**Kick-off: benchtop microplate strip washer, 96-well**

Small immunoassay labs still rinse plates by hand, slowly and unevenly. They need a benchtop washer that fills and empties a 96-well plate one strip of eight wells at a time, from a program stored on the instrument. We plan 1,500 a year.

**Plate (ANSI/SLAS):** 127.76 x 85.48 x 14.35 mm. Flat-bottomed wells, 10.85 mm deep and 6.4 mm across the floor, 8 x 12 on a 9 mm pitch; first well 14.38 and 11.24 mm from the edges.

**Washing**
- Up to 300 µL a well in one uninterrupted fill, within 3% of the setting.
- No more than 3 µL left in a well.
- Shake the plate at 15 Hz, 1 mm either way.
- Twenty plates, each washed three times at 300 µL, between visits to the bottles.
- If a lid is left on, nothing may press on it with more than 5 N.

**Bench**
- 450 mm wide and 650 mm deep, bottles included, under a shelf 400 mm above the bench, also while a plate is loaded.
- No more than 10 kg with buffer aboard.
- Runs from the lab's 24 V, 60 W desktop supply, plug 5.5 x 2.5 mm.

**Users and surroundings**
- Mist stays away from the operator, who can still see the plate. Reaching the plate takes one hand and at most 5 N, and nothing has to be held open.
- 50 mL spilled around the plate must not reach the electrics.
- Whatever enters the wells or holds the plate comes off without tools.
- Salt buffer and dilute disinfectant run through it; 70% ethanol wipes it down.

**Making it:** we assemble and test in house and have a general machine shop. Regular suppliers cover castings, mouldings, extrusions, printed parts, rubber, sheet metal, turned parts, blown ware, springs, finishing and electronics.

## Design

### What eight wells at a time asks

One strip takes 8 x 300 µL = 2.4 mL. Twenty plates washed three times use 20 x 3 x 96 x 0.3 = 1,728 mL, so each bottle is to hold 2 L. Twelve strips need 99 mm of indexing, plus a place to prime and soak the tubes. Shaking peaks at 2π x 15 x 1 = 94 mm/s.

### Which part moves, and what drives it

| Choice | Alternative at the brief's limits | Why it loses |
|---|---|---|
| Plate travels; head only lifts | Head travels over a still plate | Shaking needs a driven plate anyway, so a second horizontal drive is added |
| Toothed belt, 40 mm a turn | Tr8 x 2 screw | 94 mm/s is 2.4 rev/s with the belt, 47 rev/s with the screw |
| Syringe | Timed valve on a pressurised bottle | For 2.4 mL in a second, 3% is 30 ms of valve time, and flow changes with pressure |
| Air pump on a closed waste bottle | Liquid pump in the waste line | Every emptying ends in air, and all waste passes through the pump |
| Arm resting on its lift nut | Nut screwed fast to the arm | The motor's thrust, about 70 N, reaches the tubes; 5 N is allowed |
| 2 mm aluminium base | 1.2 mm steel | Deck and bottom plate weigh 2.5 kg against 1.4 kg, taking 9.0 kg to 10.1 kg |

### A carrier that must stay level to a tenth

The long tubes stop 0.1 mm above the well floors, so the plate must run level. A folded cradle rides on an 8 mm rail at one side and on two acetal feet at the other. The feet screw up or down to level it, then lock. Carrying 3 N at mid-span, the rail sags 0.06 mm; a 6 mm rail would sag 0.19 mm.

The plate lies in a moulded nest, where three silicone studs push it into one corner. Travel is 149 mm, from the priming trough to just past the last strip. A strip is 9 / 0.2 = 45 full motor steps. The rail's screw heads are the end stops.

The belt runs on the dry side of a splash wall. An acetal block on the rail reaches through a slot to it and drives the cradle through a pin, free sideways so that belt pull doesn't disturb the guidance.

### Tubes that reach the floor but press lightly

Eight aspirate tubes, 1.5 mm across, stand 4 mm lower than eight 1.1 mm dispense tubes. Each aspirate tube keeps 1.2 mm from the well wall at the floor. The head lifts through 22 mm and can go 1 mm past the nominal floor, so the stopping height can be set for each plate type.

The arm follows its nut down by weight, about 3 N. If the tubes meet a lid or a finger, the nut runs on alone on two shoulder screws, for up to 30 - 3.5 = 26.5 mm. The controller must never send it down more than the head's 22 mm, a limit that isn't in the model yet; then the motor's thrust can't reach the tubes at any height. With 20 mm shoulders the float would be 16.5 mm and cover only what lies up to 4.65 mm above the plate; a finger higher up would meet the 70 N. At the top stop, 70 N acts 66 mm from the ball guide: 4.6 N m against its rated 13.7 N m.

### One stroke for one strip

An 11.95 mm plunger with 30 mm of stroke gives 112 x 30 = 3.36 mL, so 2.4 mL takes 21.4 mm. A 9.95 mm plunger would give 2.33 mL and need a second stroke. One full step is 0.01 x 112 = 1.1 µL over eight wells.

The motor is limited to about 120 N: 120 / 112 = 1.07 MPa, or 10.7 bar if the line blocks. The pressure hose is therefore 14 bar polyurethane with clamped ends. Two rods tie motor mount to syringe head, so this thrust doesn't bend the deck. What passes the seal drips from a weep hole on the wet side.

### Waste under vacuum, electrics behind a wall

The pump reaches 0.6 bar below air. The waste bottle has a 4 mm wall, and its waste tube ends 35 mm below the suction hole and above the 2 L level. A hydrophobic filter outside the rear panel guards the pump.

The splash wall runs from front to rear on a gasket. Its lowest opening is 12.5 mm above the deck; 50 mL spread over the wet side stands under 1 mm deep and leaves by the open edges and a rear notch. Motors, sensors and board are on the dry side.

A smoked, hinged shield covers the plate and rests open past its balance point. A 4.3 in touchscreen sits in the console beside it.

### Pieces, materials and processes at 1,500 a year

| Pieces | Material | Process | What it asks |
|---|---|---|---|
| Base, bottom plate, rear panel, splash wall, bay cover, cradle, belt clamp, display plate | Aluminium 5052-H32 | Laser, brake; most powder coated | One 2 mm sheet, one bend radius, reliefs |
| Glide strip | Stainless 316 | Laser | Flat outline |
| Console cover; shield; bezel and nest; supply cap | PC-ABS V0; PC; ABS; PP | Injection moulding | Draft, even walls, few slides |
| Lift arm, column, motor mount, syringe head | Aluminium 6061-T6 | Milling, anodising | Few set-ups, round inside corners |
| Manifold; barrel; saddles, drive block, slider | PP; PVDF; acetal | Milling | Straight drilled passages |
| Gland, glide feet; idler post | Acetal; stainless 303 | Turning | Plain steps |
| Rail, guide rods, plunger | Stainless 316 | Sawing, grinding | One diameter, lead-ins |
| Well tubes; down tube; dip tube; nut strip | 316; PP; silicone; 6061-T6 | Sawn stock | Stock sections |
| Supply bottle; waste bottle | HDPE; PP | Blow moulding | Round shoulders; waste neck bored |
| Stopper | EPDM | Compression moulding | No undercut |
| Wall and display gaskets | EPDM; foam | Die cutting | Flat outline |
| Main board | FR4 | Reflow | Parts on top |

Motors, lead screws, belt, pulleys, ball guide, pump, valves, fittings, hoses, seals, sensors, display, hinge, switch and fasteners are bought.

### Building from the deck up

1. Clinch nuts into the sheets; fit belt motor, gasket and splash wall.
2. Thread the drive block on the rail, screw the rail down, then fit and tension the belt.
3. Fit lift motor, column and arm, then syringe and pump.
4. Fit rear panel, board and wiring; set in and level the carrier; add manifold and hoses.
5. Close the bottom, fit console and bay cover, then nest and shield. Add the bottles and test for leaks and dose.

### Check against the brief

- **Plate fit, strips of eight:** met; 86.2 x 128.4 mm pocket, 9 mm pitch, all twelve strips within travel, the last at 144.5 of 148 mm.
- **300 µL in one fill:** met; 3.36 mL available for 2.4 mL. **Within 3%:** to be tested, tube by tube.
- **3 µL residue:** missed, and to be tested; over a 6.4 mm floor, a film as deep as the 0.1 mm gap holds 0.1 x 32.2 = 3.2 µL. Before release, the tubes must be made to stop less than 3 / 32.2 = 0.09 mm above the floor, and how much of that the rail's sag, the deck's flatness under the glide feet, the levelling, unequal tube ends and the plate's own uneven floors use up has to be worked out. The model doesn't yet have this lower stop: it still has the 0.1 mm gap.
- **Shaking:** speed is within the belt's reach; amplitude and noise to be tested.
- **Twenty plates:** washing alone fits, 1.73 L of 2 L; with priming it isn't shown. The supply's 2 L leaves 0.27 L for priming and for what the dip tube can't reach. The waste also takes what the wells held at the start: 0.19 L at 100 µL a well, which leaves 0.08 L below the 2 L level for the priming liquid, which ends there too. Priming and the fullest wells have to be worked out before release; if they add up to more than 0.27 L, the waste bottle must grow, and if priming and what the dip tube can't reach do, the supply bottle must.
- **5 N on a lid:** to be tested; the head's weight is about 3 N, and the hoses can add to it. A finger under the tubes bears the same load, not the motor's thrust: the float of 26.5 mm outlasts the head's 22 mm by 4.5 mm, if the controller keeps to them.
- **Bench space:** met; 409 mm wide (limit 450) and 565 mm deep (650) with bottles. The shield swings up to 356 mm, under the shelf's 400.
- **Mass:** met; 9.0 kg of 10 kg, with 2 L of buffer.
- **Supply:** met; 40 W of 60 W, 5.5 x 2.5 mm socket.
- **Stored program:** not shown; the model has a bare board and its wiring, and memory and firmware must still be designed.
- **Mist and view:** mist to be tested; the smoked shield keeps the plate in view. **Opening force:** about 1 N estimated, to be tested; once open, the shield rests by its own weight.
- **50 mL spill:** to be tested. Liquid over the left edge can enter the side vents; it lands on the bottom plate, 8 mm below the motors.
- **No tools:** met for the nest, which lifts off its pegs and slides out forward. Three thumb screws free the bay cover and two the manifold; whether the pressure hose's clamping nut can be undone by hand is to be tested.
- **Buffer, disinfectant, ethanol:** materials chosen for them; long exposure to be tested.

Still open: there is no waste-level sensor, so the user must empty the waste at each refill. If that is forgotten, liquid blocks the filter, suction stops and the next fill can flood the plate; the buyer has to be asked whether to add a sensor.

Trade-off I accept: the aspirate hose must be cut to 182 mm, because a longer one can hang onto the plate.

design.py (build123d, millimetres) builds the pieces and their assembly, and ends with product, the parts list, where each made piece names the folder of its shop programs. Its other words: bodies: what moves as one, the first standing still; joins: how the copies of a body hold; joints: a tree, each at 0 in the pose drawn; stops: copies that meet at the end of a range; loops: pins that close a linkage; couples: gears, screws, belts and cables; followers: pushed along until they touch; springs: their two ends; order: each copy with the way it comes from, and how far; show: about six seconds of the product at work; along: threaded on before the wire is fixed; bends: pressed aside as the other moves; yearly: how many are made in a year; spec: the ratings, loads, sizes and flows of such a product; harnesses: wires and cables with their ends, holds and runs, cut to length; fills: oil, gas, sand, potting or vacuum in a vessel, not drawn. Part 1 of 3:

FILE: design.py
"""Benchtop strip washer for 96-well microplates, with its waste and supply bottles."""
import math

from build123d import *


UP, DOWN, LEFT, RIGHT, FORE, AFT = (0, 0, 1), (0, 0, -1), (-1, 0, 0), (1, 0, 0), (0, -1, 0), (0, 1, 0)
LOW, HIGH = (Align.CENTER, Align.CENTER, Align.MIN), (Align.CENTER, Align.CENTER, Align.MAX)
CUT = Mode.SUBTRACT
PITCH = {2: 0.4, 3: 0.5, 4: 0.7, 6: 1, 8: 1.25}  # metric coarse threads
CLEAR = {3: 3.4, 4: 4.5}  # clearance holes
CLINCH = {3: 4.2, 4: 5.4}  # holes for self-clinching nuts
FIT = 0.05  # off every shaft that slides
DOWEL, DOWEL_TIGHT, DOWEL_FREE = 3, 2.98, 3.03  # ISO 2338 pins and their reamed holes

# Sheet metal, and mouldings
T, BEND_R = 2, 2
ZONE = T + BEND_R
WALL, DRAFT, SHUT_OFF = 2.5, 1, 3
LEAN = math.tan(math.radians(DRAFT))

# Base: x = 0 is its middle, y = 0 its front
WIDTH, DEPTH, FOOT_H, DECK = 360, 372, 10, 56
UNDER = DECK - T
LIP = 32
FEET = [(x, y) for x in (-159, 159) for y in (22, DEPTH - 22)]
SIDE_VENTS, SIDE_VENT_PITCH, SIDE_VENT_Y, SIDE_VENT_Z = 10, 7.5, 70, 30

# Outline of the covers: an upright front, an arc, a flat roof
NOSE, KNEE, CREST, ROOF, ARC_R = -2, 94, 168, 158, 480
CHORD = Vector(CREST - NOSE, ROOF - KNEE)
ARC_C = Vector(NOSE, KNEE) + CHORD / 2 + CHORD.normalized().rotate(Axis.Z, -90) * math.sqrt(ARC_R**2 - CHORD.length**2 / 4)

# Rear panel and splash wall
PANEL_Y, PANEL_TOP = DEPTH - T, 147
PANEL_FEET = [(x, PANEL_Y - 12) for x in (-140, -85, 35, 130)]
WALL_X, WALL_FLANGE, WALL_GASKET, WALL_SQUEEZE = -3, 16, 1, 0.2  # the dry face; all that is wet lies left of the wall
WALL_Y, WALL_TOPS = (5, 110, 170, 367), (80, 130, 150)  # three steps under the console's arc
WALL_SEAT = DECK + WALL_GASKET - WALL_SQUEEZE
WALL_FEET, WALL_LEDGE = [(WALL_X + 10, y) for y in (20, 60, 100, 156, 222, 288, 354)], (236, 282)
SCUPPER = (-24, WALL_X + WALL_FLANGE + 1)  # lets a spill out at the rear
COVER_SEAT = PANEL_TOP + 1

# Console cover, bezel and display
CONSOLE_X = (-12, 183)
CONSOLE_MID = sum(CONSOLE_X) / 2
CONSOLE_REAR = PANEL_Y + WALL + (PANEL_TOP - DECK) * LEAN
CONSOLE_BOSSES = [(CONSOLE_MID + x, 11) for x in (-55, 55)]
CONSOLE_TABS, TAB_Z = (CONSOLE_MID - 60, CONSOLE_MID + 60), 140
OPENING_Y = 186
ROOF_VENTS, ROOF_VENT_PITCH = 10, 8.5
SCREEN_TILT = 22.2
SCREEN = Pos(CONSOLE_MID, ARC_C.X, ARC_C.Y) * Rot(SCREEN_TILT, 0, 0) * Pos(0, 0, ARC_R)
BEZEL, WINDOW, ACTIVE = (119, 108), (113, 100), (96, 55)
DISPLAY, DISPLAY_FACE, DISPLAY_BACK = (105.5, 67.2), -6, -12
GASKET, GASKET_WINDOW, GASKET_T = (104, 66), (ACTIVE[0] + 1, ACTIVE[1] + 1), 1.5
BEZEL_BOSSES = [(x, y) for x in (-40, 40) for y in (-37.7, 37.7)]  # with the posts they locate the display
BEZEL_POSTS = [(x, y) for x in (-54.4, 54.4) for y in (-28, 28)]

# Bay cover, hinge and mist shield
BAY_X, BAY_HEM = (-WIDTH / 2 - T, -13), 32
BAY_SCREWS, BAY_SCREW_Z, BAY_REAR_X = (208, 358), 41, -100
COVER_RESTS = [(BAY_X[0], y, DECK + CLINCH[3] / 2) for y in (208, 335)]  # pins that stand on the deck
SHIELD_X, SHIELD_RIM = (-183, -14), 15
SHIELD_MID = sum(SHIELD_X) / 2
HINGE_L, KNUCKLE, KNUCKLES, LEAF_T, LEAF_W, LEAF_HOLE = 140, 4.4, 11, 1, 12.5, 7.5
HINGE = (SHIELD_MID, CREST - KNUCKLE / 2, 156)
LEAF = Pos(HINGE) * Rot(DRAFT, 0, 0)
FIXED_HOLES, MOVING_HOLES = (-64.5, -21.5, 21.5, 64.5), (-57, 0, 57)
BUMPERS = [(SHIELD_X[0] + 9.5, 4.5), (SHIELD_X[1] - 5.9, 4.5)]
SHIELD_OPEN = 154  # it lands along the whole of the bay cover's front bend

# Microplate (ANSI/SLAS 1 to 4) and its nest (SBS nest)
PLATE, PLATE_H, WELL_DEEP, WELL_PITCH, ROWS, COLUMNS = (85.48, 127.76), 14.35, 10.85, 9, 8, 12
BAY_MID, PLATE_Y, WASH_Y = -95, 88, 183
POCKET, POCKET_DEEP = (86.2, 128.4), 3
POCKET_AT = ((PLATE[0] - POCKET[0]) / 2, (POCKET[1] - PLATE[1]) / 2)  # the plate lies against the right and front walls
PAD_D, PAD_STEM, PAD_SQUEEZE = 6, 3, 0.4  # three rubber studs push it there
PADS = [(PAD_SQUEEZE - (PLATE[0] + PAD_D) / 2, y) for y in (-47, 47)] + [(0, (PLATE[1] + PAD_D) / 2 - PAD_SQUEEZE)]
NEST_W, NEST_Y, NEST_H = 152, (15, 194), 14
TROUGH, TROUGH_H, TROUGH_FLOOR = (116, 22), 8, NEST_H - 1
PEGS, PEG_HOLE = [(-38, 44), (-38, 165)], 6.15

# Carrier: a cradle on two saddles and two glide feet
CRADLE_X, CHANNEL_X, CRADLE_Y, WING = (-173, -18), (-156, -48), (13, 195), 79
PLATE_Z = WING + NEST_H - POCKET_DEEP
TRAVEL = (-1, 148)  # from the trough to the last strip
RAIL_X, RAIL_Z, RAIL_D, RAIL_FLATS, RAIL_END = -29, 64.5, 8, 7, 6.5
SADDLE, SADDLE_Y, SADDLE_HOLES = (14, 16), (26, 182), (-4, 4)
RAIL_SCREWS = (SADDLE_Y[0] - SADDLE[1] / 2 + TRAVEL[0] - 3.5, SADDLE_Y[1] + SADDLE[1] / 2 + TRAVEL[1] + 3.5)  # their heads are the stops
RAIL_L = RAIL_SCREWS[1] - RAIL_SCREWS[0] + 2 * RAIL_END
RAIL_R = (RAIL_D - FIT) / 2
RAIL_FORM = [(RAIL_R - 0.4, -RAIL_L / 2), (RAIL_R, 1 - RAIL_L / 2), (RAIL_R, RAIL_L / 2 - 1), (RAIL_R - 0.4, RAIL_L / 2)]
RAIL_SEATS, RAIL_SEAT = (RAIL_END - RAIL_L / 2, RAIL_L / 2 - RAIL_END), 8.2
GLIDE_X, GLIDE_D, STRIP = -165, 10, (13, 320, 1)
GLIDE_H = 14  # each foot turns on a stud and is locked by a nut: 1.5 mm either way levels the plate by 0.6 degrees
GLIDE_TOP = DECK + STRIP[2] + GLIDE_H

# Belt drive: GT2, 20 teeth, 40 mm a turn
BELT_X, PULLEY_Y, CENTRES, BELT_Z, PULLEY_R = 22, 128, 190, 71.5, 6.1
BELT_W, BELT_T, TOOTH, BELT_SQUEEZE = 6, 0.65, 0.7, 0.25
SET_SCREWS = [(RIGHT, 7), (FORE, 7.5)]  # the first bears on the shaft's flat
IDLER_Y = PULLEY_Y + CENTRES
DRIVE_Y, DRIVE_L, DRIVE_BORE, DRIVE_X, DRIVE_Z = 149, 18, 40, (-7, 7), (-6, 11.5)  # a bridge reaches through the wall to the belt
DRIVE_FACE = BELT_X - PULLEY_R + TOOTH - BELT_SQUEEZE - RAIL_X  # the clamp presses on 9 teeth
BRIDGE_END, BRIDGE_Z, JAW_Z = DRIVE_FACE - 10, 5.5, -2.5
BELT_STEP = (BELT_X - PULLEY_R - BELT_T - RAIL_X, BELT_Z - BELT_W / 2 - 0.5 - RAIL_Z)
CLAMP_HOLES = [(DRIVE_FACE, y, 0.8) for y in (-5, 5)]
PIN_D, PIN_SLOT, PIN_Y = CLINCH[3], (8, 4.3, 5.5), (DRIVE_L - DRIVE_BORE) / 2  # the carrier's pin is a self-clinching standoff
FLAG_Y, FLAG_Z = 131, 88

# Bought units
MOTOR_SIDE, MOTOR_L, MOTOR_PILOT, LEAD, LIFT_SCREW_L, SYRINGE_SCREW_L = 42.3, 34, 22, 2, 90, 48
MOTOR_HOLES = [(a, b) for a in (-15.5, 15.5) for b in (-15.5, 15.5)]
NUT_HOLES, NUT_FLANGE, NUT_BORE = (-8, 8), 3.5, 10.5
SENSOR_HOLES, SENSOR_EAR = (-9.5, 9.5), 3
GUIDE_W, GUIDE_TOP, GUIDE_H, GUIDE_L, GUIDE_HOLES = 12, 8, 13, 60, (-25, 25)  # miniature ball guide 12: 13.7 N m of pitch and yaw
CARRIAGE_W, CARRIAGE_L, CARRIAGE_HOLES = 27, 34.7, [(a, b) for a in (-10, 10) for b in (-7.5, 7.5)]

# Manifold: origin under its middle, between the two rows of tubes
MANIFOLD_Z, MANIFOLD_L, MANIFOLD_Y, MANIFOLD_H = 131, 96, (-8.5, 13.5), 22
TUBE_X = [(k - (ROWS - 1) / 2) * WELL_PITCH for k in range(ROWS)]
DISPENSE = dict(d=1.1, wall=0.2, hole=1.05, y=-1.75, tip=-13, top=8.2, gallery=(-3.25, 7), port=-18)  # its mouth stands high, so priming drives the air out
ASPIRATE = dict(d=1.5, wall=0.2, hole=1.45, y=1.25, tip=-17, top=9, gallery=(2.75, 13), port=-36)  # pressed to a step; 1.2 clear of the well's wall
GALLERY_D = 5
MANIFOLD_SCREWS, MANIFOLD_PINS, MANIFOLD_SEAT, MANIFOLD_SLOT = (0, 36), (-7, 43), 6, (4.5, DOWEL_FREE, 6)
PORT_SEAT, WIDE_SEAT = (8.5, 0.8), (10.5, 0.8)  # O-rings 6 x 1 and 8 x 1 under the wet fittings, squeezed 20 %

# Lift: the arm's origin is under its rear edge, at x = 0
LIFT = (-21.5, 0.5)  # 1 past the well floors, so that the stored height can be set to each plate
FLOAT = 26.5  # more than the whole lift. The arm only rests on its nut: tubes that meet anything bear the head's 3 N, and the nut goes on alone
ARM_X, ARM_W, ARM_H, ARM_STEP = (BAY_MID - 11, -10, 94), 16, 24, 9
ARM_Y, ARM_Z = WASH_Y + MANIFOLD_Y[1] + ARM_W, MANIFOLD_Z - ARM_STEP
ARM_MID = ARM_Z + ARM_H / 2
GUIDE_X, LIFT_FLAG_X, LIFT_X, LIFT_Y = 14, 48, 80, ARM_Y - ARM_W / 2
SINK, REGISTER, REGISTER_ROOM = 5.5, 1.5, 0.15  # counterbores for M3; rail and carriage are pushed square against one wall of a channel
COLUMN_W, COLUMN_Y, COLUMN_H = 78, (-5, 12), 98.5  # origin: on the deck at the wall, in the plane of its face
COLUMN = (WALL_X, ARM_Y + GUIDE_H - 2 * REGISTER, DECK)
COLUMN_GAP = (ARM_MID - CARRIAGE_L / 2 + LIFT[0] - DECK, ARM_MID + CARRIAGE_L / 2 + LIFT[1] - DECK)  # its shoulders are the stops
COLUMN_NOTCH = (35, COLUMN_GAP[0] - 3)  # it overhangs the belt
COLUMN_FEET, COLUMN_PINS, COLUMN_SIDE = [(x, 4.5, 0) for x in (48, 64)], [(x, 1, 0) for x in (40, 73)], [(0, 6, z) for z in (49, 84)]
COLUMN_RAIL = [(GUIDE_X - WALL_X, REGISTER, sum(COLUMN_GAP) / 2 + z) for z in GUIDE_HOLES]
COLUMN_FACE = [(LIFT_FLAG_X - WALL_X + x, 0, ARM_MID - DECK) for x in SENSOR_HOLES]

# Syringe: 12 x 30 gives 3.4 mL, 1.1 uL a step; screw and plunger share one axis, and two rods tie the head to the motor's mount.
# The barrel stands on the wet side of the wall. Origin: on the axis, at the slider's face when discharged
HEAD_T, HEAD_Y, HEAD_Z = 8, 50, (-23, 14)
SYRINGE = (WALL_X + HEAD_T, 275, 127)
STROKE, PLUNGER_D, PLUNGER_L, PLUNGER_TAIL, CROSS_PIN = 30, 12, 61, 9, 4.5
ROD_D, RODS, ROD_SEAT, ROD_SINK = 6, (-19, 19), 2.5, 3.2
SYRINGE_FOOT = DECK - SYRINGE[2]
SLIDER_L, SLIDER_Y, SLIDER_H, SLIDER_FLAG = 50, (-11, 26), 24, (5.5, 12)
GLAND_D, GLAND_SEAT, GLAND_SPIGOT, WEEP = 20, 4, 6, 3
BARREL_X, BARREL = (-HEAD_T - T - 52, -HEAD_T - T), (34, 26)
BARREL_SCREWS = [(12.5, 8.5), (-12.5, -8.5)]
BORE_D, BORE_L, SEAL_D, SEAL_W = 13, 43, 15.3, 2.7  # O-ring 12 x 2, squeezed 16 %
OUTLET, INLET = (BARREL_X[0], 0, 4), (-49, BARREL[0] / 2, -4)  # at the top and the bottom of the bore
MOUNT_X, MOUNT_TOP = (SLIDER_L + STROKE, SLIDER_L + STROKE + 8), 22
MOUNT_FEET = [(sum(MOUNT_X) / 2, y, SYRINGE_FOOT) for y in (-17, 17)]
SYRINGE_SENSOR = (0, SLIDER_FLAG[1], -18)
SENSOR_FEET = [(0, SYRINGE_SENSOR[1] + y, SYRINGE_SENSOR[2]) for y in SENSOR_HOLES]

# Vacuum pump, board and what passes through the panels
BUFFER = 15
PUMP, PUMP_HOLES = (144, 211, DECK + BUFFER), [(x, y) for x in (-24, 24) for y in (-30, 30)]
PUMP_PORTS = [(x, 37, 49) for x in (-8, 8)]  # inlet, outlet
BOARD, BOARD_SIZE, BOARD_T = (105, 75, UNDER + 10), (130, 90), 1.6
BOARD_HOLES = [(x, y) for x in (-60, 60) for y in (-40, 40)]
DECK_GROMMETS = [(70, 145), (130, 145), (100, 337)]
TIES, UNDER_TIES = [(104, 228), (104, 160), (24, 90), (150, 290), (156, 150)], [(108, 290), (108, 175)]
WASTE_PORT, SUPPLY_PORT = (-65, 123), (SYRINGE[0] + INLET[0], SYRINGE[2] + INLET[2])  # liquid enters and leaves on the wet side only
VACUUM_PORT, EXHAUST_PORT, PORT_BOSS = (10, 108), (48, 72), 9
SOCKET, SWITCH, USB, HOSE_TIE = (78, 128), (104, 128), (90, 104), (51, 132)

# Rocker switch: a sprung plunger slides along a contact blade and tips it over the middle terminal. Origin: the rocker's pivot
SWITCH_DEEP, SWITCH_WELL, ROCKER_TILT, ROCKER_END, ROCKER_UNDER = 12.5, 17, 10, 7.6, -1
TERMINAL, TERMINAL_PITCH, FULCRUM_Z = (0.8, 4.8), 7, -10
BLADE_TILT, BLADE_T = 12, 0.5
CLICK_D, CLICK_WIRE, CLICK_SEAT, CLICK_L, CLICK_TIP = 3, 0.4, 1.5, 4.5, 1  # spring and plunger; the plunger's length is to the middle of its round tip
ROCKER_OFF, BLADE_OFF = Rot(0, ROCKER_TILT, 0), Pos(0, 0, FULCRUM_Z) * Rot(0, -BLADE_TILT, 0)
CLICK_REACH = (-FULCRUM_Z * math.cos(math.radians(BLADE_TILT)) - TERMINAL[0] / 2 - BLADE_T - CLICK_TIP) / math.cos(math.radians(ROCKER_TILT + BLADE_TILT))
CLICK_FITTED, CLICK_FREE = CLICK_SEAT + CLICK_REACH - CLICK_L, 7.5

# Bottles: outlines as radius, height, corner radius
WASTE, WASTE_TOP, WASTE_WALL, NECK_SEAT = (36, 495, 0), 254, 4, 16
WASTE_FORM = [(0, 0, 0), (62, 0, 12), (62, 202, 21), (30, 211, 1), (30, 215, 1), (24, 217, 1), (24, 223, 0.5), (26.5, 226, 1), (24, 229, 0.5),
              (24, 231, 0.5), (26.5, 234, 1), (24, 237, 0.5), (24, WASTE_TOP, 0)]
STOPPER_TOP, STOPPER_H, STOPPER_D, STOPPER_HOLES = 285, 45, (42, 46.6), [(5, -9), (-5, 9)]
ELBOW_STEM, DOWN_D, DOWN_BORE, DOWN_L = 30, 7.5, 5.5, 50  # waste leaves its tube 35 below the suction hole and above the 2 L level
SUPPLY, SUPPLY_TOP, SUPPLY_WALL = (156, 450, 0), 213.5, 3
NECK_D, NECK_PITCH, NECK_THREAD = 89, 4.23, 6.5  # 89-400 finish: a turn and a half of a bead 1.5 deep
SUPPLY_FORM = [(0, 0, 0), (64.5, 0, 12), (64.5, 176, 26), (43, 188, 4), (43, 194, 0.5), (46, 197, 1), (NECK_D / 2, 199, 0.5), (NECK_D / 2, SUPPLY_TOP, 0)]
CAP_D, CAP_SKIRT, CAP_RIBS, CAP_VENT = 96.5, 13, 60, 14
DIP_D, DIP_BORE, DIP_L = 6, 3, 194


# ---------------------------------------------------------------- features

def at(point, out=UP, x_dir=None):
    """The place at a point whose z looks along out."""
    return Plane(point, x_dir=x_dir, z_dir=out).location


def block(xs, ys, zs, mode=Mode.ADD):
    with Locations((xs[0], ys[0], zs[0])):
        Box(xs[1] - xs[0], ys[1] - ys[0], zs[1] - zs[0], align=Align.MIN, mode=mode)


def holes(points, out, d, depth):
    """Holes into the face that looks along out."""
    with Locations(*[at(p, out) for p in points]):
        Cylinder(d / 2, depth, align=HIGH, mode=CUT)


def tapped(points, out, d, depth):
    holes(points, out, d, depth)
    holes(points, out, d - PITCH[d], depth + 2 * PITCH[d])


def level(points, z, about=(0, 0)):
    return [(about[0] + x, about[1] + y, z) for x, y in points]


def drafted(xs, ys, zs, taper=DRAFT, r=0):
    """A block that narrows from the first height to the second."""
    with BuildPart() as form:
        with BuildSketch(Plane.XY.offset(zs[0])) as plan:
            with Locations((sum(xs) / 2, sum(ys) / 2)):
                Rectangle(xs[1] - xs[0], ys[1] - ys[0])
            if r:
                fillet(plan.vertices(), r)
        extrude(amount=zs[1] - zs[0], taper=taper)
    return form.part


def span(size, middle=0):
    return middle - size / 2, middle + size / 2


def folded(plane, corners, reach):
    """Sheet bent along a middle line, between two offsets of its plane."""
    with BuildPart() as sheet:
        with BuildSketch(plane.offset(reach[0])):
            with BuildLine():
                FilletPolyline(*corners, radius=BEND_R + T / 2)
            trace(line_width=T)
        extrude(amount=reach[1] - reach[0])
    return sheet.part


def turned(*outline):
    """A round piece from its half section: radius, height."""
    with BuildPart() as piece:
        with BuildSketch(Plane.XZ):
            Polygon(*outline, align=None)
        revolve(axis=Axis.Z)
    return piece.part


def tube(outer, inner, zs):
    return turned((inner / 2, zs[0]), (outer / 2, zs[0]), (outer / 2, zs[1]), (inner / 2, zs[1]))


# ---------------------------------------------------------------- fasteners: standard, places

def seats(points, out):
    return [at(p, out) for p in points]


def moved(points, by):
    return [Vector(p) + Vector(by) for p in points]


BELT_MOTOR, LIFT_MOTOR = Pos(BELT_X, PULLEY_Y, UNDER), Pos(LIFT_X, LIFT_Y, UNDER) * Rot(0, 0, 45)
PUMP_FEET = level(PUMP_HOLES, DECK, PUMP)
RAIL_FEET = [(RAIL_X, y) for y in RAIL_SCREWS]
ROD_ENDS = [(ROD_SINK - HEAD_T, LEFT), (MOUNT_X[1] - ROD_SINK, RIGHT)]
SADDLE_TOPS = [(RAIL_X, y + dy) for y in SADDLE_Y for dy in SADDLE_HOLES]
GLIDE_TOPS = [(GLIDE_X, y) for y in SADDLE_Y]
NUTS = {
    "Deck nut": ("CLINCH M4", seats(level(PANEL_FEET + WALL_FEET + RAIL_FEET, UNDER), DOWN)),
    "Pump nut": ("CLINCH M4", seats(level(PUMP_HOLES, UNDER, PUMP), DOWN)),
    "Foot nut": ("CLINCH M4", seats(level(FEET, FOOT_H + 2 * T), UP)),
    "Side nut": ("CLINCH M4", seats([(T - WIDTH / 2, y, BAY_SCREW_Z) for y in BAY_SCREWS], RIGHT)),
    "Wall nut": ("CLINCH M3", seats([(WALL_X - T, FLAG_Y, FLAG_Z + z) for z in SENSOR_HOLES], LEFT)),
    "Panel nut": ("CLINCH M4", seats([(x, PANEL_Y - T, TAB_Z) for x in (BAY_REAR_X, *CONSOLE_TABS)], FORE)),
    "Hinge nut": ("CLINCH M3", seats([(SHIELD_MID + x, CREST + T, HINGE[2] - LEAF_HOLE) for x in FIXED_HOLES], AFT)),
}
SCREWS = {
    "Foot screw": ("ISO7380 M4x12", seats(level(FEET, FOOT_H - 3.5), DOWN)),
    "Rail screw": ("ISO4762 M4x16", seats(level(RAIL_FEET, RAIL_Z + RAIL_FLATS / 2), UP)),
    "Panel screw": ("ISO7380 M4x8", seats(level(PANEL_FEET, DECK + T), UP)),
    "Wall screw": ("ISO7380 M4x8", seats(level(WALL_FEET, WALL_SEAT + T), UP)),
    "Wall side screw": ("ISO7380 M3x8", seats(moved(COLUMN_SIDE, Vector(COLUMN) - (T, 0, 0)), LEFT)),
    "Belt motor screw": ("ISO7380 M3x6", [BELT_MOTOR * Pos(p) for p in level(MOTOR_HOLES, T)]),
    "Lift motor screw": ("ISO7380 M3x6", [LIFT_MOTOR * Pos(p) for p in level(MOTOR_HOLES, T)]),
    "Idler screw": ("ISO7380 M4x6", seats([(BELT_X, IDLER_Y, UNDER)], DOWN)),
    "Clamp screw": ("ISO7380 M3x8", seats(moved(CLAMP_HOLES, (RAIL_X + T, DRIVE_Y, RAIL_Z)), RIGHT)),
    "Cradle screw": ("ISO7380 M3x8", seats(level(SADDLE_TOPS, WING), UP)),
    "Column screw": ("ISO7380 M4x12", seats(moved(COLUMN_FEET, Vector(COLUMN) - (0, 0, T)), DOWN)),
    "Guide screw": ("ISO4762 M3x10", seats(moved(COLUMN_RAIL, Vector(COLUMN) - (0, 3.5, 0)), FORE)),
    "Lift sensor screw": ("ISO7380 M3x8", seats(moved(COLUMN_FACE, Vector(COLUMN) - (0, SENSOR_EAR, 0)), FORE)),
    "Carrier sensor screw": ("ISO7380 M3x8", seats([(WALL_X + SENSOR_EAR, FLAG_Y, FLAG_Z + z) for z in SENSOR_HOLES], RIGHT)),
    "Syringe sensor screw": ("ISO7380 M3x8", seats(moved(SENSOR_FEET, Vector(SYRINGE) + (SENSOR_EAR, 0, 0)), RIGHT)),
    "Arm screw": ("ISO4762 M3x12", seats([(GUIDE_X + x, ARM_Y - ARM_W + SINK, ARM_MID + z) for x, z in CARRIAGE_HOLES], FORE)),
    "Lift flag screw": ("ISO4762 M3x16", seats([(LIFT_FLAG_X, ARM_Y - ARM_W + SINK, ARM_MID)], FORE)),
    "Syringe nut screw": ("ISO7380 M3x10", seats(moved([(SLIDER_L + NUT_FLANGE, 0, z) for z in NUT_HOLES], SYRINGE), RIGHT)),
    "Syringe motor screw": ("ISO4762 M3x12", seats(moved([(MOUNT_X[0], y, z) for y, z in MOTOR_HOLES], SYRINGE), LEFT)),
    "Rod screw": ("ISO4762 M3x10", [at(Vector(SYRINGE) + (x, y, 0), out) for x, out in ROD_ENDS for y in RODS]),
    "Barrel screw": ("ISO4762 M4x60", seats(moved([(BARREL_X[0], y, z) for y, z in BARREL_SCREWS], SYRINGE), LEFT)),
    "Syringe screw": ("ISO7380 M4x12", seats(moved(MOUNT_FEET, Vector(SYRINGE) - (0, 0, T)), DOWN)),
    "Pump screw": ("ISO7380 M4x8", seats(moved(PUMP_FEET, (0, 0, BUFFER + T)), UP)),
    "Board screw": ("ISO7380 M3x6", seats(level(BOARD_HOLES, BOARD[2] + BOARD_T, BOARD), UP)),
    "Display screw": ("ISO7380 M3x6", [SCREEN * p for p in seats(level(BEZEL_BOSSES, DISPLAY_BACK - T), DOWN)]),
    "Console screw": ("ISO7380 M4x8", seats(level(CONSOLE_BOSSES, UNDER), DOWN)),
    "Console rear screw": ("ISO7380 M4x8", seats([(x, CONSOLE_REAR - (TAB_Z - 3 - DECK) * LEAN, TAB_Z) for x in CONSOLE_TABS], AFT)),
    "Hinge screw": ("ISO7380 M3x6", seats([(SHIELD_MID + x, CREST - LEAF_T, HINGE[2] - LEAF_HOLE) for x in FIXED_HOLES], FORE)),
    "Shield screw": ("ISO7380 M3x8", [LEAF * p for p in seats([(x, LEAF_T - KNUCKLE / 2, -LEAF_HOLE) for x in MOVING_HOLES], AFT)]),
}


def nut_holes(*names):
    for name in names:
        standard, places = NUTS[name]
        with Locations(*places):
            Cylinder(CLINCH[int(standard[-1])] / 2, T, align=HIGH, mode=CUT)


def pins(name, under=16, over=1):
    """The room of these screws' clearance holes, from under their heads to over them."""
    standard, places = SCREWS[name]
    return [place * tube(CLEAR[int(standard.split("M")[1][0])], 0, (-under, over)) for place in places]


def screw_holes(*names):
    for name in names:
        add(pins(name), mode=CUT)


# ---------------------------------------------------------------- sheet metal

def make_base():
    x, z, hem = WIDTH / 2 - T / 2, DECK - T / 2, FOOT_H + 1.5 * T
    with BuildPart() as base:
        add(folded(Plane.XZ, [(LIP - WIDTH / 2, hem), (-x, hem), (-x, z), (x, z), (x, hem), (WIDTH / 2 - LIP, hem)], (ZONE - DEPTH, -ZONE)))
        add(folded(Plane.YZ, [(T / 2, FOOT_H), (T / 2, z), (DEPTH - T / 2, z), (DEPTH - T / 2, FOOT_H)], span(WIDTH - 2 * ZONE)))
        for y in (0, DEPTH - T):  # front and rear flanges close the corners
            block(span(WIDTH), (y, y + T), (FOOT_H, DECK - ZONE - 1))
        with BuildSketch(Plane.YZ.offset(-WIDTH / 2)):
            with Locations((SIDE_VENT_Y, SIDE_VENT_Z)), GridLocations(SIDE_VENT_PITCH, 0, SIDE_VENTS, 1):
                SlotOverall(18, 4, rotation=90)
        extrude(amount=T, mode=CUT)
        with BuildSketch(Plane.XY.offset(UNDER)):
            with Locations((BELT_X, IDLER_Y)):
                SlotCenterToCenter(4, CLEAR[4], rotation=90)  # tensions the belt
            with Locations(*moved(COLUMN_PINS[:1], (*COLUMN[:2], 0))):
                Circle((DOWEL + 0.1) / 2)  # with the slot it squares the column
            with Locations(*moved(COLUMN_PINS[1:], (*COLUMN[:2], 0))):
                SlotCenterToCenter(1, DOWEL + 0.1)
            with Locations(BOARD[:2]), GridLocations(12, 0, 7, 1):
                SlotOverall(50, 5, rotation=90)  # air for the board
        extrude(amount=T, mode=CUT)
        holes(level([(BELT_X, PULLEY_Y), (LIFT_X, LIFT_Y)], DECK), UP, MOTOR_PILOT + 0.3, T)
        holes(level(DECK_GROMMETS, DECK), UP, 20, T)
        holes(level(BOARD_HOLES, DECK, BOARD), UP, CLINCH[3], T)
        screw_holes("Belt motor screw", "Lift motor screw", "Column screw", "Syringe screw", "Console screw")
        nut_holes("Deck nut", "Pump nut", "Foot nut", "Side nut")
    return base.part


def make_bottom_plate():
    with BuildPart() as plate:
        block(span(WIDTH - 2 * T), (T + 0.5, DEPTH - T - 0.5), (FOOT_H, FOOT_H + T))
        fillet(plate.edges().filter_by(Axis.Z), 3)
        holes(level([*CONSOLE_BOSSES, (BELT_X, IDLER_Y)], FOOT_H + T), UP, 10, T)  # ways to the console's and the idler's screws
        screw_holes("Foot screw")
    return plate.part


def make_rear_panel():
    y, z = PANEL_Y - T / 2, DECK + T / 2
    face = lambda *spots: [(x, PANEL_Y, height) for x, height in spots]
    with BuildPart() as panel:
        add(folded(Plane.YZ, [(PANEL_Y - 19, z), (y, z), (y, PANEL_TOP)], span(WIDTH - 6)))
        block(SCUPPER, (PANEL_Y - 19, PANEL_Y), (DECK, DECK + ZONE + 1), CUT)
        holes(face(WASTE_PORT, SUPPLY_PORT, VACUUM_PORT, EXHAUST_PORT), AFT, 10.2, T)
        holes(face(SOCKET), AFT, 12.2, T)
        holes(face(USB), AFT, 20.2, T)
        block(span(19.2, SWITCH[0]), (PANEL_Y - T, PANEL_Y), span(13, SWITCH[1]), CUT)
        screw_holes("Panel screw")
        nut_holes("Panel nut")
    return panel.part


def motor_screw_holes(z):
    """The belt motor's two left screws sink into the wall's foot and its gasket."""
    holes(level(MOTOR_HOLES[:2], z, (BELT_X, PULLEY_Y)), UP, 6.5, T)


def make_splash_wall():  # from front to rear, sealed to the deck; its ledge carries the bay cover's right edge
    x, z, top, faces = WALL_X - T / 2, WALL_SEAT + T / 2, COVER_SEAT - T / 2, (WALL_X - T, WALL_X)
    way, sill = span(DRIVE_L + 3, DRIVE_Y), RAIL_Z + BRIDGE_Z - 1.5
    with BuildPart() as wall:
        add(folded(Plane.XZ, [(x, WALL_TOPS[0]), (x, z), (WALL_X + WALL_FLANGE, z)], (-WALL_Y[-1], -WALL_Y[0])))
        for y, height in zip(WALL_Y[1:], WALL_TOPS[1:]):
            block(faces, (y, WALL_Y[-1]), (WALL_TOPS[0], height))
        block(faces, WALL_LEDGE, (COVER_SEAT - ZONE, ROOF), CUT)
        for relief in ((WALL_LEDGE[0] - T, WALL_LEDGE[0]), (WALL_LEDGE[1], WALL_LEDGE[1] + T)):
            block(faces, relief, (COVER_SEAT - ZONE - 1, ROOF), CUT)
        add(folded(Plane.XZ, [(BAY_X[1] - 3 * T, top), (x, top), (x, top - 12)], (-WALL_LEDGE[1], -WALL_LEDGE[0])))
        block(faces, span(ARM_W + 5, LIFT_Y), (ARM_Z + LIFT[0] - 2, ROOF), CUT)  # the arm's way
        block(faces, (way[0] + TRAVEL[0], way[1] + TRAVEL[1]), (sill, RAIL_Z + DRIVE_Z[1] + 1.5), CUT)  # the drive block's way, 12 above the deck
        block(faces, (way[0] + TRAVEL[0], way[1]), (sill, sill + DRIVE_Z[1] - JAW_Z + 2), CUT)  # and where it is put through
        holes([(WALL_X, *SYRINGE[1:])], RIGHT, GLAND_D + 1, T)
        holes(moved([(-HEAD_T, y, z) for y, z in BARREL_SCREWS], SYRINGE), RIGHT, 5, T)
        motor_screw_holes(WALL_SEAT + T)
        screw_holes("Wall screw", "Wall side screw")
        nut_holes("Wall nut")
    return wall.part


WALL_GASKET_X = (WALL_X - 1, WALL_X + WALL_FLANGE)


def make_wall_gasket():  # squeezed 20 %
    with BuildPart() as gasket:
        add(drafted(WALL_GASKET_X, (WALL_Y[0], WALL_Y[-1]), (DECK, DECK + WALL_GASKET), 0, 1))
        motor_screw_holes(DECK + WALL_GASKET)
        screw_holes("Wall screw")
    return gasket.part


def make_bay_cover():
    left, right, z = BAY_X[0] + T / 2, BAY_X[1] - T / 2, ROOF - T / 2
    flange = (BAY_X[0] + ZONE + T, -28)
    with BuildPart() as cover:
        add(folded(Plane.XZ, [(left, BAY_HEM), (left, z), (right, z), (right, ROOF - 25)], (-DEPTH, -CREST)))
        block((right - T, right + T), (OPENING_Y, DEPTH), (BAY_HEM, COVER_SEAT), CUT)  # clears the arm
        block(BAY_X, (CREST, CREST + ZONE + 1), (ROOF - ZONE - 1, ROOF), CUT)  # bend reliefs
        block((flange[0] - 1.5, flange[1] + 1.5), (DEPTH - ZONE - 1, DEPTH), (ROOF - T, ROOF), CUT)
        add(folded(Plane.YZ, [(CREST + T / 2, ROOF - 24), (CREST + T / 2, z), (DEPTH - T / 2, z), (DEPTH - T / 2, TAB_Z - 8)], flange))
        holes([(BAY_X[0], y, BAY_SCREW_Z) for y in BAY_SCREWS], LEFT, 5, T)
        holes([(BAY_REAR_X, DEPTH, TAB_Z)], AFT, 5, T)
        holes(COVER_RESTS, LEFT, CLINCH[3], T)
        nut_holes("Hinge nut")
    return cover.part


def make_cradle():
    a, b, top, floor = CHANNEL_X[0] + T / 2, CHANNEL_X[1] - T / 2, WING - T / 2, DECK + 2 + T / 2
    with BuildPart() as cradle:
        add(folded(Plane.XZ, [(CRADLE_X[0], top), (a, top), (a, floor), (b, floor), (b, top), (CRADLE_X[1], top)], (-CRADLE_Y[1], -CRADLE_Y[0])))
        holes(level(PEGS[:1], WING), UP, PEG_HOLE, T)
        with BuildSketch(Plane.XY.offset(WING)), Locations(PEGS[1]):
            SlotCenterToCenter(2, PEG_HOLE, rotation=90)
        extrude(amount=-T, mode=CUT)
        holes([(RAIL_X, DRIVE_Y + PIN_Y, WING)], UP, PIN_D, T)
        holes(level(GLIDE_TOPS, WING), UP, 4, T)
        screw_holes("Cradle screw")
    return cradle.part


def make_belt_clamp():  # in the drive block's frame; its tab is the home flag
    x, z = DRIVE_FACE + T / 2, FLAG_Z - RAIL_Z
    with BuildPart() as clamp:
        add(folded(Plane.XZ, [(x, z - 10), (x, z), (WALL_X + 3.5 - RAIL_X, z)], (0, DRIVE_Y - FLAG_Y + 2)))
        block((DRIVE_FACE, DRIVE_FACE + T), span(DRIVE_L), (JAW_Z - 0.5, z - ZONE - 1))
        holes(CLAMP_HOLES, LEFT, CLEAR[3], T)
    return clamp.part


def make_display_plate():
    with BuildPart() as plate:
        with BuildSketch():
            RectangleRounded(128, 90, 4)
            RectangleRounded(40, 24, 3, mode=CUT)
            with Locations(*BEZEL_BOSSES):
                Circle(CLEAR[3] / 2, mode=CUT)
        extrude(amount=T)
    return plate.part


def make_glide_strip():
    with BuildPart() as strip:
        with BuildSketch():
            RectangleRounded(STRIP[0], STRIP[1], 1.5)
        extrude(amount=STRIP[2])
    return strip.part


def make_display_gasket():  # 1.5 foam, squeezed to 1
    with BuildPart() as gasket:
        with BuildSketch():
            RectangleRounded(*GASKET, 1)
            RectangleRounded(*GASKET_WINDOW, 1, mode=CUT)
        extrude(amount=GASKET_T)
    return gasket.part


# ---------------------------------------------------------------- mouldings

def under_arc(inset):
    """All that lies under the covers' arc and roof, less an inset."""
    with BuildPart() as room:
        with BuildSketch(Plane.YZ):
            with Locations(ARC_C):
                Circle(ARC_R - inset)
                Rectangle(ARC_R, 2 * (ARC_R - inset), align=(Align.MIN, Align.CENTER))
        extrude(amount=WIDTH, both=True)
    return room.part


def hood(xs, rear, inset=0):
    """The solid form of console and shield; with an inset, the room inside."""
    with BuildPart() as form:
        add(drafted((xs[0] + inset, xs[1] - inset), (NOSE + inset, rear - inset), (DECK, ROOF - inset)))
        add(under_arc(inset), mode=Mode.INTERSECT)
        fillet(form.edges().filter_by(lambda e: e.center().Z > DECK + 1), 3.5 - inset)
    return form.part


def roof_vents():
    with BuildPart() as vents:
        with Locations((CONSOLE_MID, 0, 0)), GridLocations(ROOF_VENT_PITCH, 0, ROOF_VENTS, 1):
            add(drafted(span(3.5), (DEPTH - 8, DEPTH + 4), (ROOF + 1, ROOF - 3.5), SHUT_OFF))
    return vents.part


def console_window():
    return SCREEN * drafted(span(WINDOW[0] + 1), span(WINDOW[1] + 1), (-10, 5), 0, 2)


def console_openings():
    """Toward the bay for arm and drive block, and at the rear for the panel."""
    side, back = span(22, CONSOLE_X[0] + 3), span(24, DEPTH)
    return [drafted(xs, ys, (DECK, top), SHUT_OFF) for xs, ys, top in (
        (side, (OPENING_Y - 4, back[1]), COVER_SEAT + 1), (side, (PULLEY_Y - 22, DEPTH), WING),
        ((CONSOLE_X[0], CONSOLE_X[1] - 4.5), back, TAB_Z - 7), ((CONSOLE_TABS[0] + 10, CONSOLE_TABS[1] - 10), back, PANEL_TOP - 2))]


def make_console_cover():
    with BuildPart() as ribs:  # seats of the display plate
        for x in (-61, 61):
            add(drafted(span(1.8, CONSOLE_MID + x), (36, 108), (ROOF, KNEE), 0.5))
        split(bisect_by=Plane(SCREEN * Pos(0, 0, DISPLAY_BACK)))
        for x, y in CONSOLE_BOSSES:
            with Locations((x, y, DECK)):
                Cone(4.4, 4.9, 50, align=LOW)
            add(drafted(span(2, x), (NOSE, y - 2), (DECK + 50, DECK + 2), 0.5))
        add(hood(CONSOLE_X, CONSOLE_REAR, WALL / 2), mode=Mode.INTERSECT)
    with BuildPart() as cover:
        add(hood(CONSOLE_X, CONSOLE_REAR))
        add(hood(CONSOLE_X, CONSOLE_REAR, WALL), mode=CUT)
        add(ribs.part)
        holes(level(CONSOLE_BOSSES, DECK), DOWN, 5, 7)
        with Locations(*level(CONSOLE_BOSSES, DECK + 7)):
            Cone(2.5, 2.1, 34, align=LOW, mode=CUT)
        for opening in console_openings():
            add(opening, mode=CUT)
        add(console_window(), mode=CUT)
        add(roof_vents(), mode=CUT)
        screw_holes("Console rear screw")
    return cover.part


def funnel():
    """The hollow of the bezel, in the screen's frame."""
    with BuildPart() as hollow:
        for size, z in (((108, 106), 2.5), (ACTIVE, -3)):
            with BuildSketch(Plane.XY.offset(z)):
                RectangleRounded(*size, 1.5)
        loft()
        add(drafted(span(ACTIVE[0]), span(ACTIVE[1]), (-3, DISPLAY_FACE + 1), 0, 1.5))
    return hollow.part


def make_bezel():
    with BuildPart() as bezel:
        add(drafted(span(BEZEL[0]), span(BEZEL[1]), (-4, 3), DRAFT, 3))
        add(SCREEN.inverse() * under_arc(0), mode=CUT)
        add(drafted(span(WINDOW[0]), span(WINDOW[1]), (1, -3), DRAFT, 2))
        for size, z in (((WINDOW[0] - 1, WINDOW[1] - 1), -3), ((105, 68), DISPLAY_FACE + 1)):
            with BuildSketch(Plane.XY.offset(z)):
                RectangleRounded(*size, 2)
        loft()
        add(SCREEN.inverse() * under_arc(-2), mode=Mode.INTERSECT)
        with Locations(*level(BEZEL_BOSSES, DISPLAY_BACK)):
            Cone(3.8, 4, 9, align=LOW)
        holes(level(BEZEL_BOSSES, DISPLAY_BACK), DOWN, 4, 4)
        with Locations(*level(BEZEL_BOSSES, DISPLAY_BACK + 4)):
            Cone(2, 1.9, 4.5, align=LOW, mode=CUT)
        add(funnel(), mode=CUT)
        for x in (-53.6, 53.6):  # cored out
            add(drafted(span(2.6, x), span(46), (DISPLAY_FACE, -1.3), 3), mode=CUT)
        with Locations(*level(BEZEL_POSTS, DISPLAY_FACE - 4)):
            Cone(1.4, 1.6, 7.5, align=LOW)
    return bezel.part


def finger_lip(inset=0):
    """A shallow scoop on the shield's front, 80 wide, 13 high and 6 deep."""
    with BuildPart() as lip:
        with Locations((SHIELD_MID, NOSE + 130, DECK - 55)):
            Sphere(146.5 - inset, rotation=(0, 0, 90))
        add(drafted(span(110, SHIELD_MID), (NOSE - 9, NOSE + WALL + inset), (DECK, DECK + 25), 0), mode=Mode.INTERSECT)
    return lip.part


SHIELD_REAR = CREST - KNUCKLE + (HINGE[2] - DECK) * LEAN


def shield_form(inset=0):
    return hood(SHIELD_X, SHIELD_REAR, inset) + finger_lip(inset)


def shield_opening():
    """Leaves the left wall whole, and a rim at the right and the rear."""
    with BuildPart() as opening:
        add(drafted((SHIELD_X[0] + 7, 0), (NOSE + SHIELD_RIM, CREST + 9), (DECK, ROOF), SHUT_OFF))
        add(under_arc(SHIELD_RIM), mode=Mode.INTERSECT)
    return opening.part


def make_mist_shield():
    with BuildPart() as posts:  # seats of the bumpers
        for x, y in BUMPERS:
            add(drafted(span(7.5, x), (NOSE, y + 3.75), (DECK + 2, KNEE + 10), -0.6))
        add(hood(SHIELD_X, SHIELD_REAR, WALL / 2), mode=Mode.INTERSECT)
    with BuildPart() as shield:
        add(shield_form())
        add(shield_form(WALL), mode=CUT)
        add(shield_opening(), mode=CUT)
        add(posts.part)
        with Locations(*level(BUMPERS, DECK + 2)):
            Cone(2.4, 2.05, 35, align=LOW, mode=CUT)
        screw_holes("Shield screw")
    return shield.part


def nest_form(inset=0):
    """The solid form of the nest, on z = 0 under the plate's middle; with an inset, the room beneath."""
    floor = NEST_H - POCKET_DEEP - inset
    with BuildPart() as form:
        add(drafted(span(NEST_W - 2 * inset), (NEST_Y[0] - PLATE_Y + inset, NEST_Y[1] - PLATE_Y - inset), (0, NEST_H - inset), r=6 - inset))
        add(Pos(POCKET_AT) * drafted(span(POCKET[0] + 2 * inset), span(POCKET[1] + 2 * inset), (floor, NEST_H), -DRAFT, inset), mode=CUT)
        with Locations(*level(PADS, floor)):
            Cone(PAD_D / 2 + 0.8 + inset, PAD_D / 2 + 1 + inset, POCKET_DEEP + inset, align=LOW, mode=CUT)
        for x in (-65, 65):  # finger notches
            add(drafted(span(52 + 2 * inset, x), span(62 + 2 * inset), (WALL - inset, NEST_H), -2, 2 + inset), mode=CUT)
        if not inset:
            add(Pos(POCKET_AT) * drafted(span(POCKET[0] + 1.8), span(POCKET[1] + 1.8), (NEST_H, NEST_H - 1.5), 35), mode=CUT)  # lead-in
            with Locations((*POCKET_AT, floor)), GridLocations(POCKET[0] - 1, POCKET[1] - 1, 2, 2):
                Cone(2, 2.2, POCKET_DEEP, align=LOW, mode=CUT)  # relieved corners
            y = WASH_Y - PLATE_Y - 0.5
            add(drafted(span(TROUGH[0]), span(TROUGH[1], y), (NEST_H, NEST_H + TROUGH_H), r=3))
            add(drafted(span(TROUGH[0] - 2 * WALL), span(TROUGH[1] - 2 * WALL, y), (TROUGH_FLOOR, NEST_H + TROUGH_H), -DRAFT, 1), mode=CUT)
    return form.part


def make_plate_nest():
    xs, ys, root = (CHANNEL_X[0] + 3 - BAY_MID, CHANNEL_X[1] - 3 - BAY_MID), (-65, 80), NEST_H - WALL
    pegs = level(PEGS, -5, (-BAY_MID, -PLATE_Y))
    with BuildPart() as skirt:  # drops into the cradle's channel
        add(drafted(xs, ys, (root, -15), 0.6, 4))
        add(drafted((xs[0] + 2, xs[1] - 2), (ys[0] + 2, ys[1] - 2), (root, -15), -0.6, 2), mode=CUT)
        add(drafted(span(NEST_W), span(2 * NEST_W), (0, NEST_H), 0) - nest_form(WALL), mode=CUT)
    with BuildPart() as nest:
        add(nest_form())
        add(nest_form(WALL), mode=CUT)
        add(skirt.part)
        holes(level(PADS, NEST_H - POCKET_DEEP), UP, PAD_STEM, WALL)
        with Locations(*pegs):
            Cone(2.93, 3.1, root + 5, align=LOW)
            Cone(1.7, 1.5, root + 5, align=LOW, mode=CUT)
    return nest.part


def make_supply_cap():  # z = 0 is the ceiling, which seats on the rim
    r = CAP_D / 2
    with BuildPart() as cap:
        add(turned((3.25, 0), (NECK_D / 2, 0), (NECK_D / 2, -NECK_THREAD), (NECK_D / 2 + 0.4, -CAP_SKIRT), (r, -CAP_SKIRT),
                   (r - 0.3, WALL + 1), (r - 2.5, WALL + 1), (r - 3, WALL), (3.25, WALL)))
        with Locations((0, 0, -CAP_SKIRT)), PolarLocations(r - 0.3, CAP_RIBS):
            Cone(1, 0.7, CAP_SKIRT + WALL, align=LOW)
        holes([(0, CAP_VENT, WALL)], UP, 1.5, WALL)  # vent
    return cap.part


def make_stopper():  # z = 0 is its top
    with BuildPart() as stopper:
        Cone(STOPPER_D[0] / 2, STOPPER_D[1] / 2, STOPPER_H, align=HIGH)
        fillet(stopper.edges().filter_by(GeomType.CIRCLE), 1)
        holes(level(STOPPER_HOLES, 0), UP, 7, STOPPER_H)
    return stopper.part


def bottle_form(outline, inset=0):
    """A bottle as a solid, its neck run on by 10; with an inset, the room inside."""
    r, top, _ = outline[-1]
    with BuildPart() as form:
        with BuildSketch(Plane.XZ) as half:
            Polygon((-20, 0), *[p[:2] for p in outline[1:-1]], (r, top + 10 + inset), (-20, top + 10 + inset), align=None)
            for x, z, corner in outline[1:-1]:
                fillet(half.vertices().sort_by_distance((x, z, 0))[0], corner)
            if inset:
                offset(amount=-inset)
            split(bisect_by=Plane.YZ)
        revolve(axis=Axis.Z)
    return form.part


def make_bottle(outline, wall):
    with BuildPart() as bottle:
        add(bottle_form(outline))
        add(bottle_form(outline, wall), mode=CUT)
        split(bisect_by=Plane.XY.offset(outline[-1][1]), keep=Keep.BOTTOM)
    return bottle.part


def make_waste_bottle():
    with BuildPart() as bottle:
        add(make_bottle(WASTE_FORM, WASTE_WALL))
        holes([(0, 0, WASTE_TOP)], UP, STOPPER_D[0], NECK_SEAT)
    return bottle.part


def make_supply_bottle():
    return make_bottle(SUPPLY_FORM, SUPPLY_WALL)


# ---------------------------------------------------------------- machined pieces

def make_rail():  # along y, about its middle
    with BuildPart() as rail:
        add(turned((0, -RAIL_L / 2), *RAIL_FORM, (0, RAIL_L / 2)), rotation=(90, 0, 0))
        with Locations(*[(0, y, z * (RAIL_FLATS / 2 + 1)) for y in RAIL_SEATS for z in (-1, 1)]):
            Box(RAIL_D, RAIL_SEAT, 2, mode=CUT)  # seats of spacer and screw
        holes([(0, y, RAIL_D / 2) for y in RAIL_SEATS], UP, CLEAR[4], RAIL_D)
    return rail.part


SADDLE_Z = (-2.5, WING - T - RAIL_Z)

def make_saddle():  # on the rail's axis
    with BuildPart() as saddle:
        block(span(SADDLE[0]), span(SADDLE[1]), SADDLE_Z)
        with BuildSketch(Plane.XZ), Locations((0, -5 - FIT / 2)):
            SlotCenterToCenter(10, RAIL_D, rotation=90)
        extrude(amount=SADDLE[1], both=True, mode=CUT)
        holes([(0, y, SADDLE_Z[1]) for y in SADDLE_HOLES], UP, 3, SADDLE_Z[1])  # M3
    return saddle.part


FOOT_FORM, FOOT_TAP = [(GLIDE_D / 2, 0), (GLIDE_D / 2, GLIDE_H - 1), (GLIDE_D / 2 - 1, GLIDE_H)], (4, 10)


def make_glide_foot():  # z = 0 seats under its lock nut
    with BuildPart() as foot:
        add(turned((0, 0), *FOOT_FORM, (0, GLIDE_H)))
        tapped([(0, 0, 0)], DOWN, *FOOT_TAP)
    return foot.part


def make_drive_block():  # on the rail's axis
    (left, right), (low, top), (step_x, step_z), half = DRIVE_X, DRIVE_Z, BELT_STEP, DRIVE_L / 2
    with BuildPart() as drive:
        with BuildSketch(Plane.XY.offset(low)) as plan:
            Polygon((left, half - DRIVE_BORE), (right, half - DRIVE_BORE), (right, -half), (DRIVE_FACE, -half), (DRIVE_FACE, half), (left, half), align=None)
            fillet(plan.vertices().sort_by_distance((right, -half, 0))[0], 5)
        extrude(amount=top - low)
        block((right, BRIDGE_END), span(DRIVE_BORE), (low, BRIDGE_Z), CUT)
        block((BRIDGE_END, DRIVE_FACE), span(DRIVE_L), (low, JAW_Z), CUT)
        block((step_x, DRIVE_FACE), span(DRIVE_L), (step_z, top), CUT)
        holes([(0, half, 0)], AFT, RAIL_D, DRIVE_BORE)
        with BuildSketch(Plane.XY.offset(top)), Locations((0, PIN_Y)):
            SlotOverall(*PIN_SLOT[:2])
        extrude(amount=-PIN_SLOT[2], mode=CUT)
        tapped(CLAMP_HOLES, RIGHT, 3, 7)
    return drive.part


IDLER_D, IDLER_W, POST_D, POST_TAP, POST_FLATS = 5, 8.5, 12, (4, 5.5), (10, 5)
POST_H = BELT_Z - IDLER_W / 2 - DECK - 0.25
POST_GROOVE, CLIP_D, CLIP_GROOVE = POST_H + IDLER_W + 0.5, 4, 0.75
POST_R, POST_TOP = (IDLER_D - FIT) / 2, POST_GROOVE + 2.5
POST_FORM = [(POST_D / 2, 0), (POST_D / 2, POST_H - 1), (3.2, POST_H - 1), (3.2, POST_H), (POST_R, POST_H), (POST_R, POST_TOP - 0.4), (POST_R - 0.4, POST_TOP)]


def make_idler_post():  # a shoulder for the bearing's inner ring, a groove for an E-clip DIN 6799 4
    with BuildPart() as post:
        add(turned((0, 0), *POST_FORM, (0, POST_TOP)))
        add(tube(IDLER_D, CLIP_D, (POST_GROOVE, POST_GROOVE + CLIP_GROOVE)), mode=CUT)
        with Locations((0, 0, POST_FLATS[1])), GridLocations(POST_FLATS[0] + 2, 0, 2, 1):
            Box(2, POST_D, POST_H, align=LOW, mode=CUT)  # a spanner holds it and levers the belt tight
        tapped([(0, 0, 0)], DOWN, *POST_TAP)
    return post.part


def make_manifold():  # two galleries, drilled from both ends and plugged
    rear, (y, z) = MANIFOLD_Y[1], DISPENSE["gallery"]
    with BuildPart() as manifold:
        block(span(MANIFOLD_L), MANIFOLD_Y, (0, MANIFOLD_H))
        for row, thread, deep, seat in ((DISPENSE, 6, 6.5, PORT_SEAT), (ASPIRATE, 8, 7.5, WIDE_SEAT)):
            holes([(MANIFOLD_L / 2, *row["gallery"])], RIGHT, GALLERY_D, MANIFOLD_L)
            holes([(x, row["y"], 0) for x in TUBE_X], DOWN, row["hole"], row["top"])
            tapped([(row["port"], rear, row["gallery"][1])], AFT, thread, deep)
            holes([(row["port"], rear, row["gallery"][1])], AFT, *seat)
        holes([(x, ASPIRATE["y"], 0) for x in TUBE_X], DOWN, 1.2, ASPIRATE["gallery"][1] - 1.2)
        holes([(DISPENSE["port"], rear, z)], AFT, 2.5, rear - y)
        for s in (-1, 1):  # the pressure side has screwed plugs
            holes([(s * MANIFOLD_L / 2, y, z)], (s, 0, 0), 6, 7)
            holes([(s * MANIFOLD_L / 2, y, z)], (s, 0, 0), *PORT_SEAT)
        tapped([(x, rear, MANIFOLD_SEAT) for x in MANIFOLD_SCREWS], AFT, 4, 10.2)
        holes([(MANIFOLD_PINS[1], rear, MANIFOLD_SEAT)], AFT, *MANIFOLD_SLOT[1:])
        with BuildSketch(Plane.XZ.offset(-rear)), Locations((MANIFOLD_PINS[0], MANIFOLD_SEAT)):
            SlotOverall(*MANIFOLD_SLOT[:2])
        extrude(amount=MANIFOLD_SLOT[2], mode=CUT)
    return manifold.part


def make_needle(row):
    return tube(row["d"], row["d"] - 2 * row["wall"], (row["tip"], row["top"]))


def make_dispense_tube():
    return make_needle(DISPENSE)


def make_aspirate_tube():
    return make_needle(ASPIRATE)


def make_lift_arm():
    z, seat, (left, step, right) = ARM_H / 2, ARM_STEP + MANIFOLD_SEAT, ARM_X
    carriage = [(GUIDE_X + x, -ARM_W, z + dz) for x, dz in CARRIAGE_HOLES]
    with BuildPart() as arm:
        with BuildSketch(Plane.XZ) as section:
            Polygon((left, ARM_STEP), (step, ARM_STEP), (step, 0), (right, 0), (right, ARM_H), (left, ARM_H), align=None)
            fillet(section.vertices().sort_by_distance((step, ARM_STEP, 0))[0], 6)
        extrude(amount=ARM_W)
        block(span(CARRIAGE_W + REGISTER_ROOM, GUIDE_X), (-REGISTER, 0), (0, ARM_H), CUT)
        holes([(BAY_MID + x, 0, seat) for x in MANIFOLD_SCREWS], AFT, 4.5, ARM_W)
        holes([(BAY_MID + x, -ARM_W, seat) for x in MANIFOLD_PINS], FORE, DOWEL_TIGHT, 8)
        holes(carriage, FORE, CLEAR[3], ARM_W)
        holes([*carriage, (LIFT_FLAG_X, -ARM_W, z)], FORE, 6, SINK)
        holes([(LIFT_FLAG_X, 0, z)], AFT, 3, ARM_W)  # M3 for the screw whose tip is the home flag
        holes([(LIFT_X, -ARM_W / 2, 0)], DOWN, NUT_BORE + 0.5, ARM_H)
        tapped([(LIFT_X + x, -ARM_W / 2, 0) for x in NUT_HOLES], DOWN, 2, 5)
    return arm.part
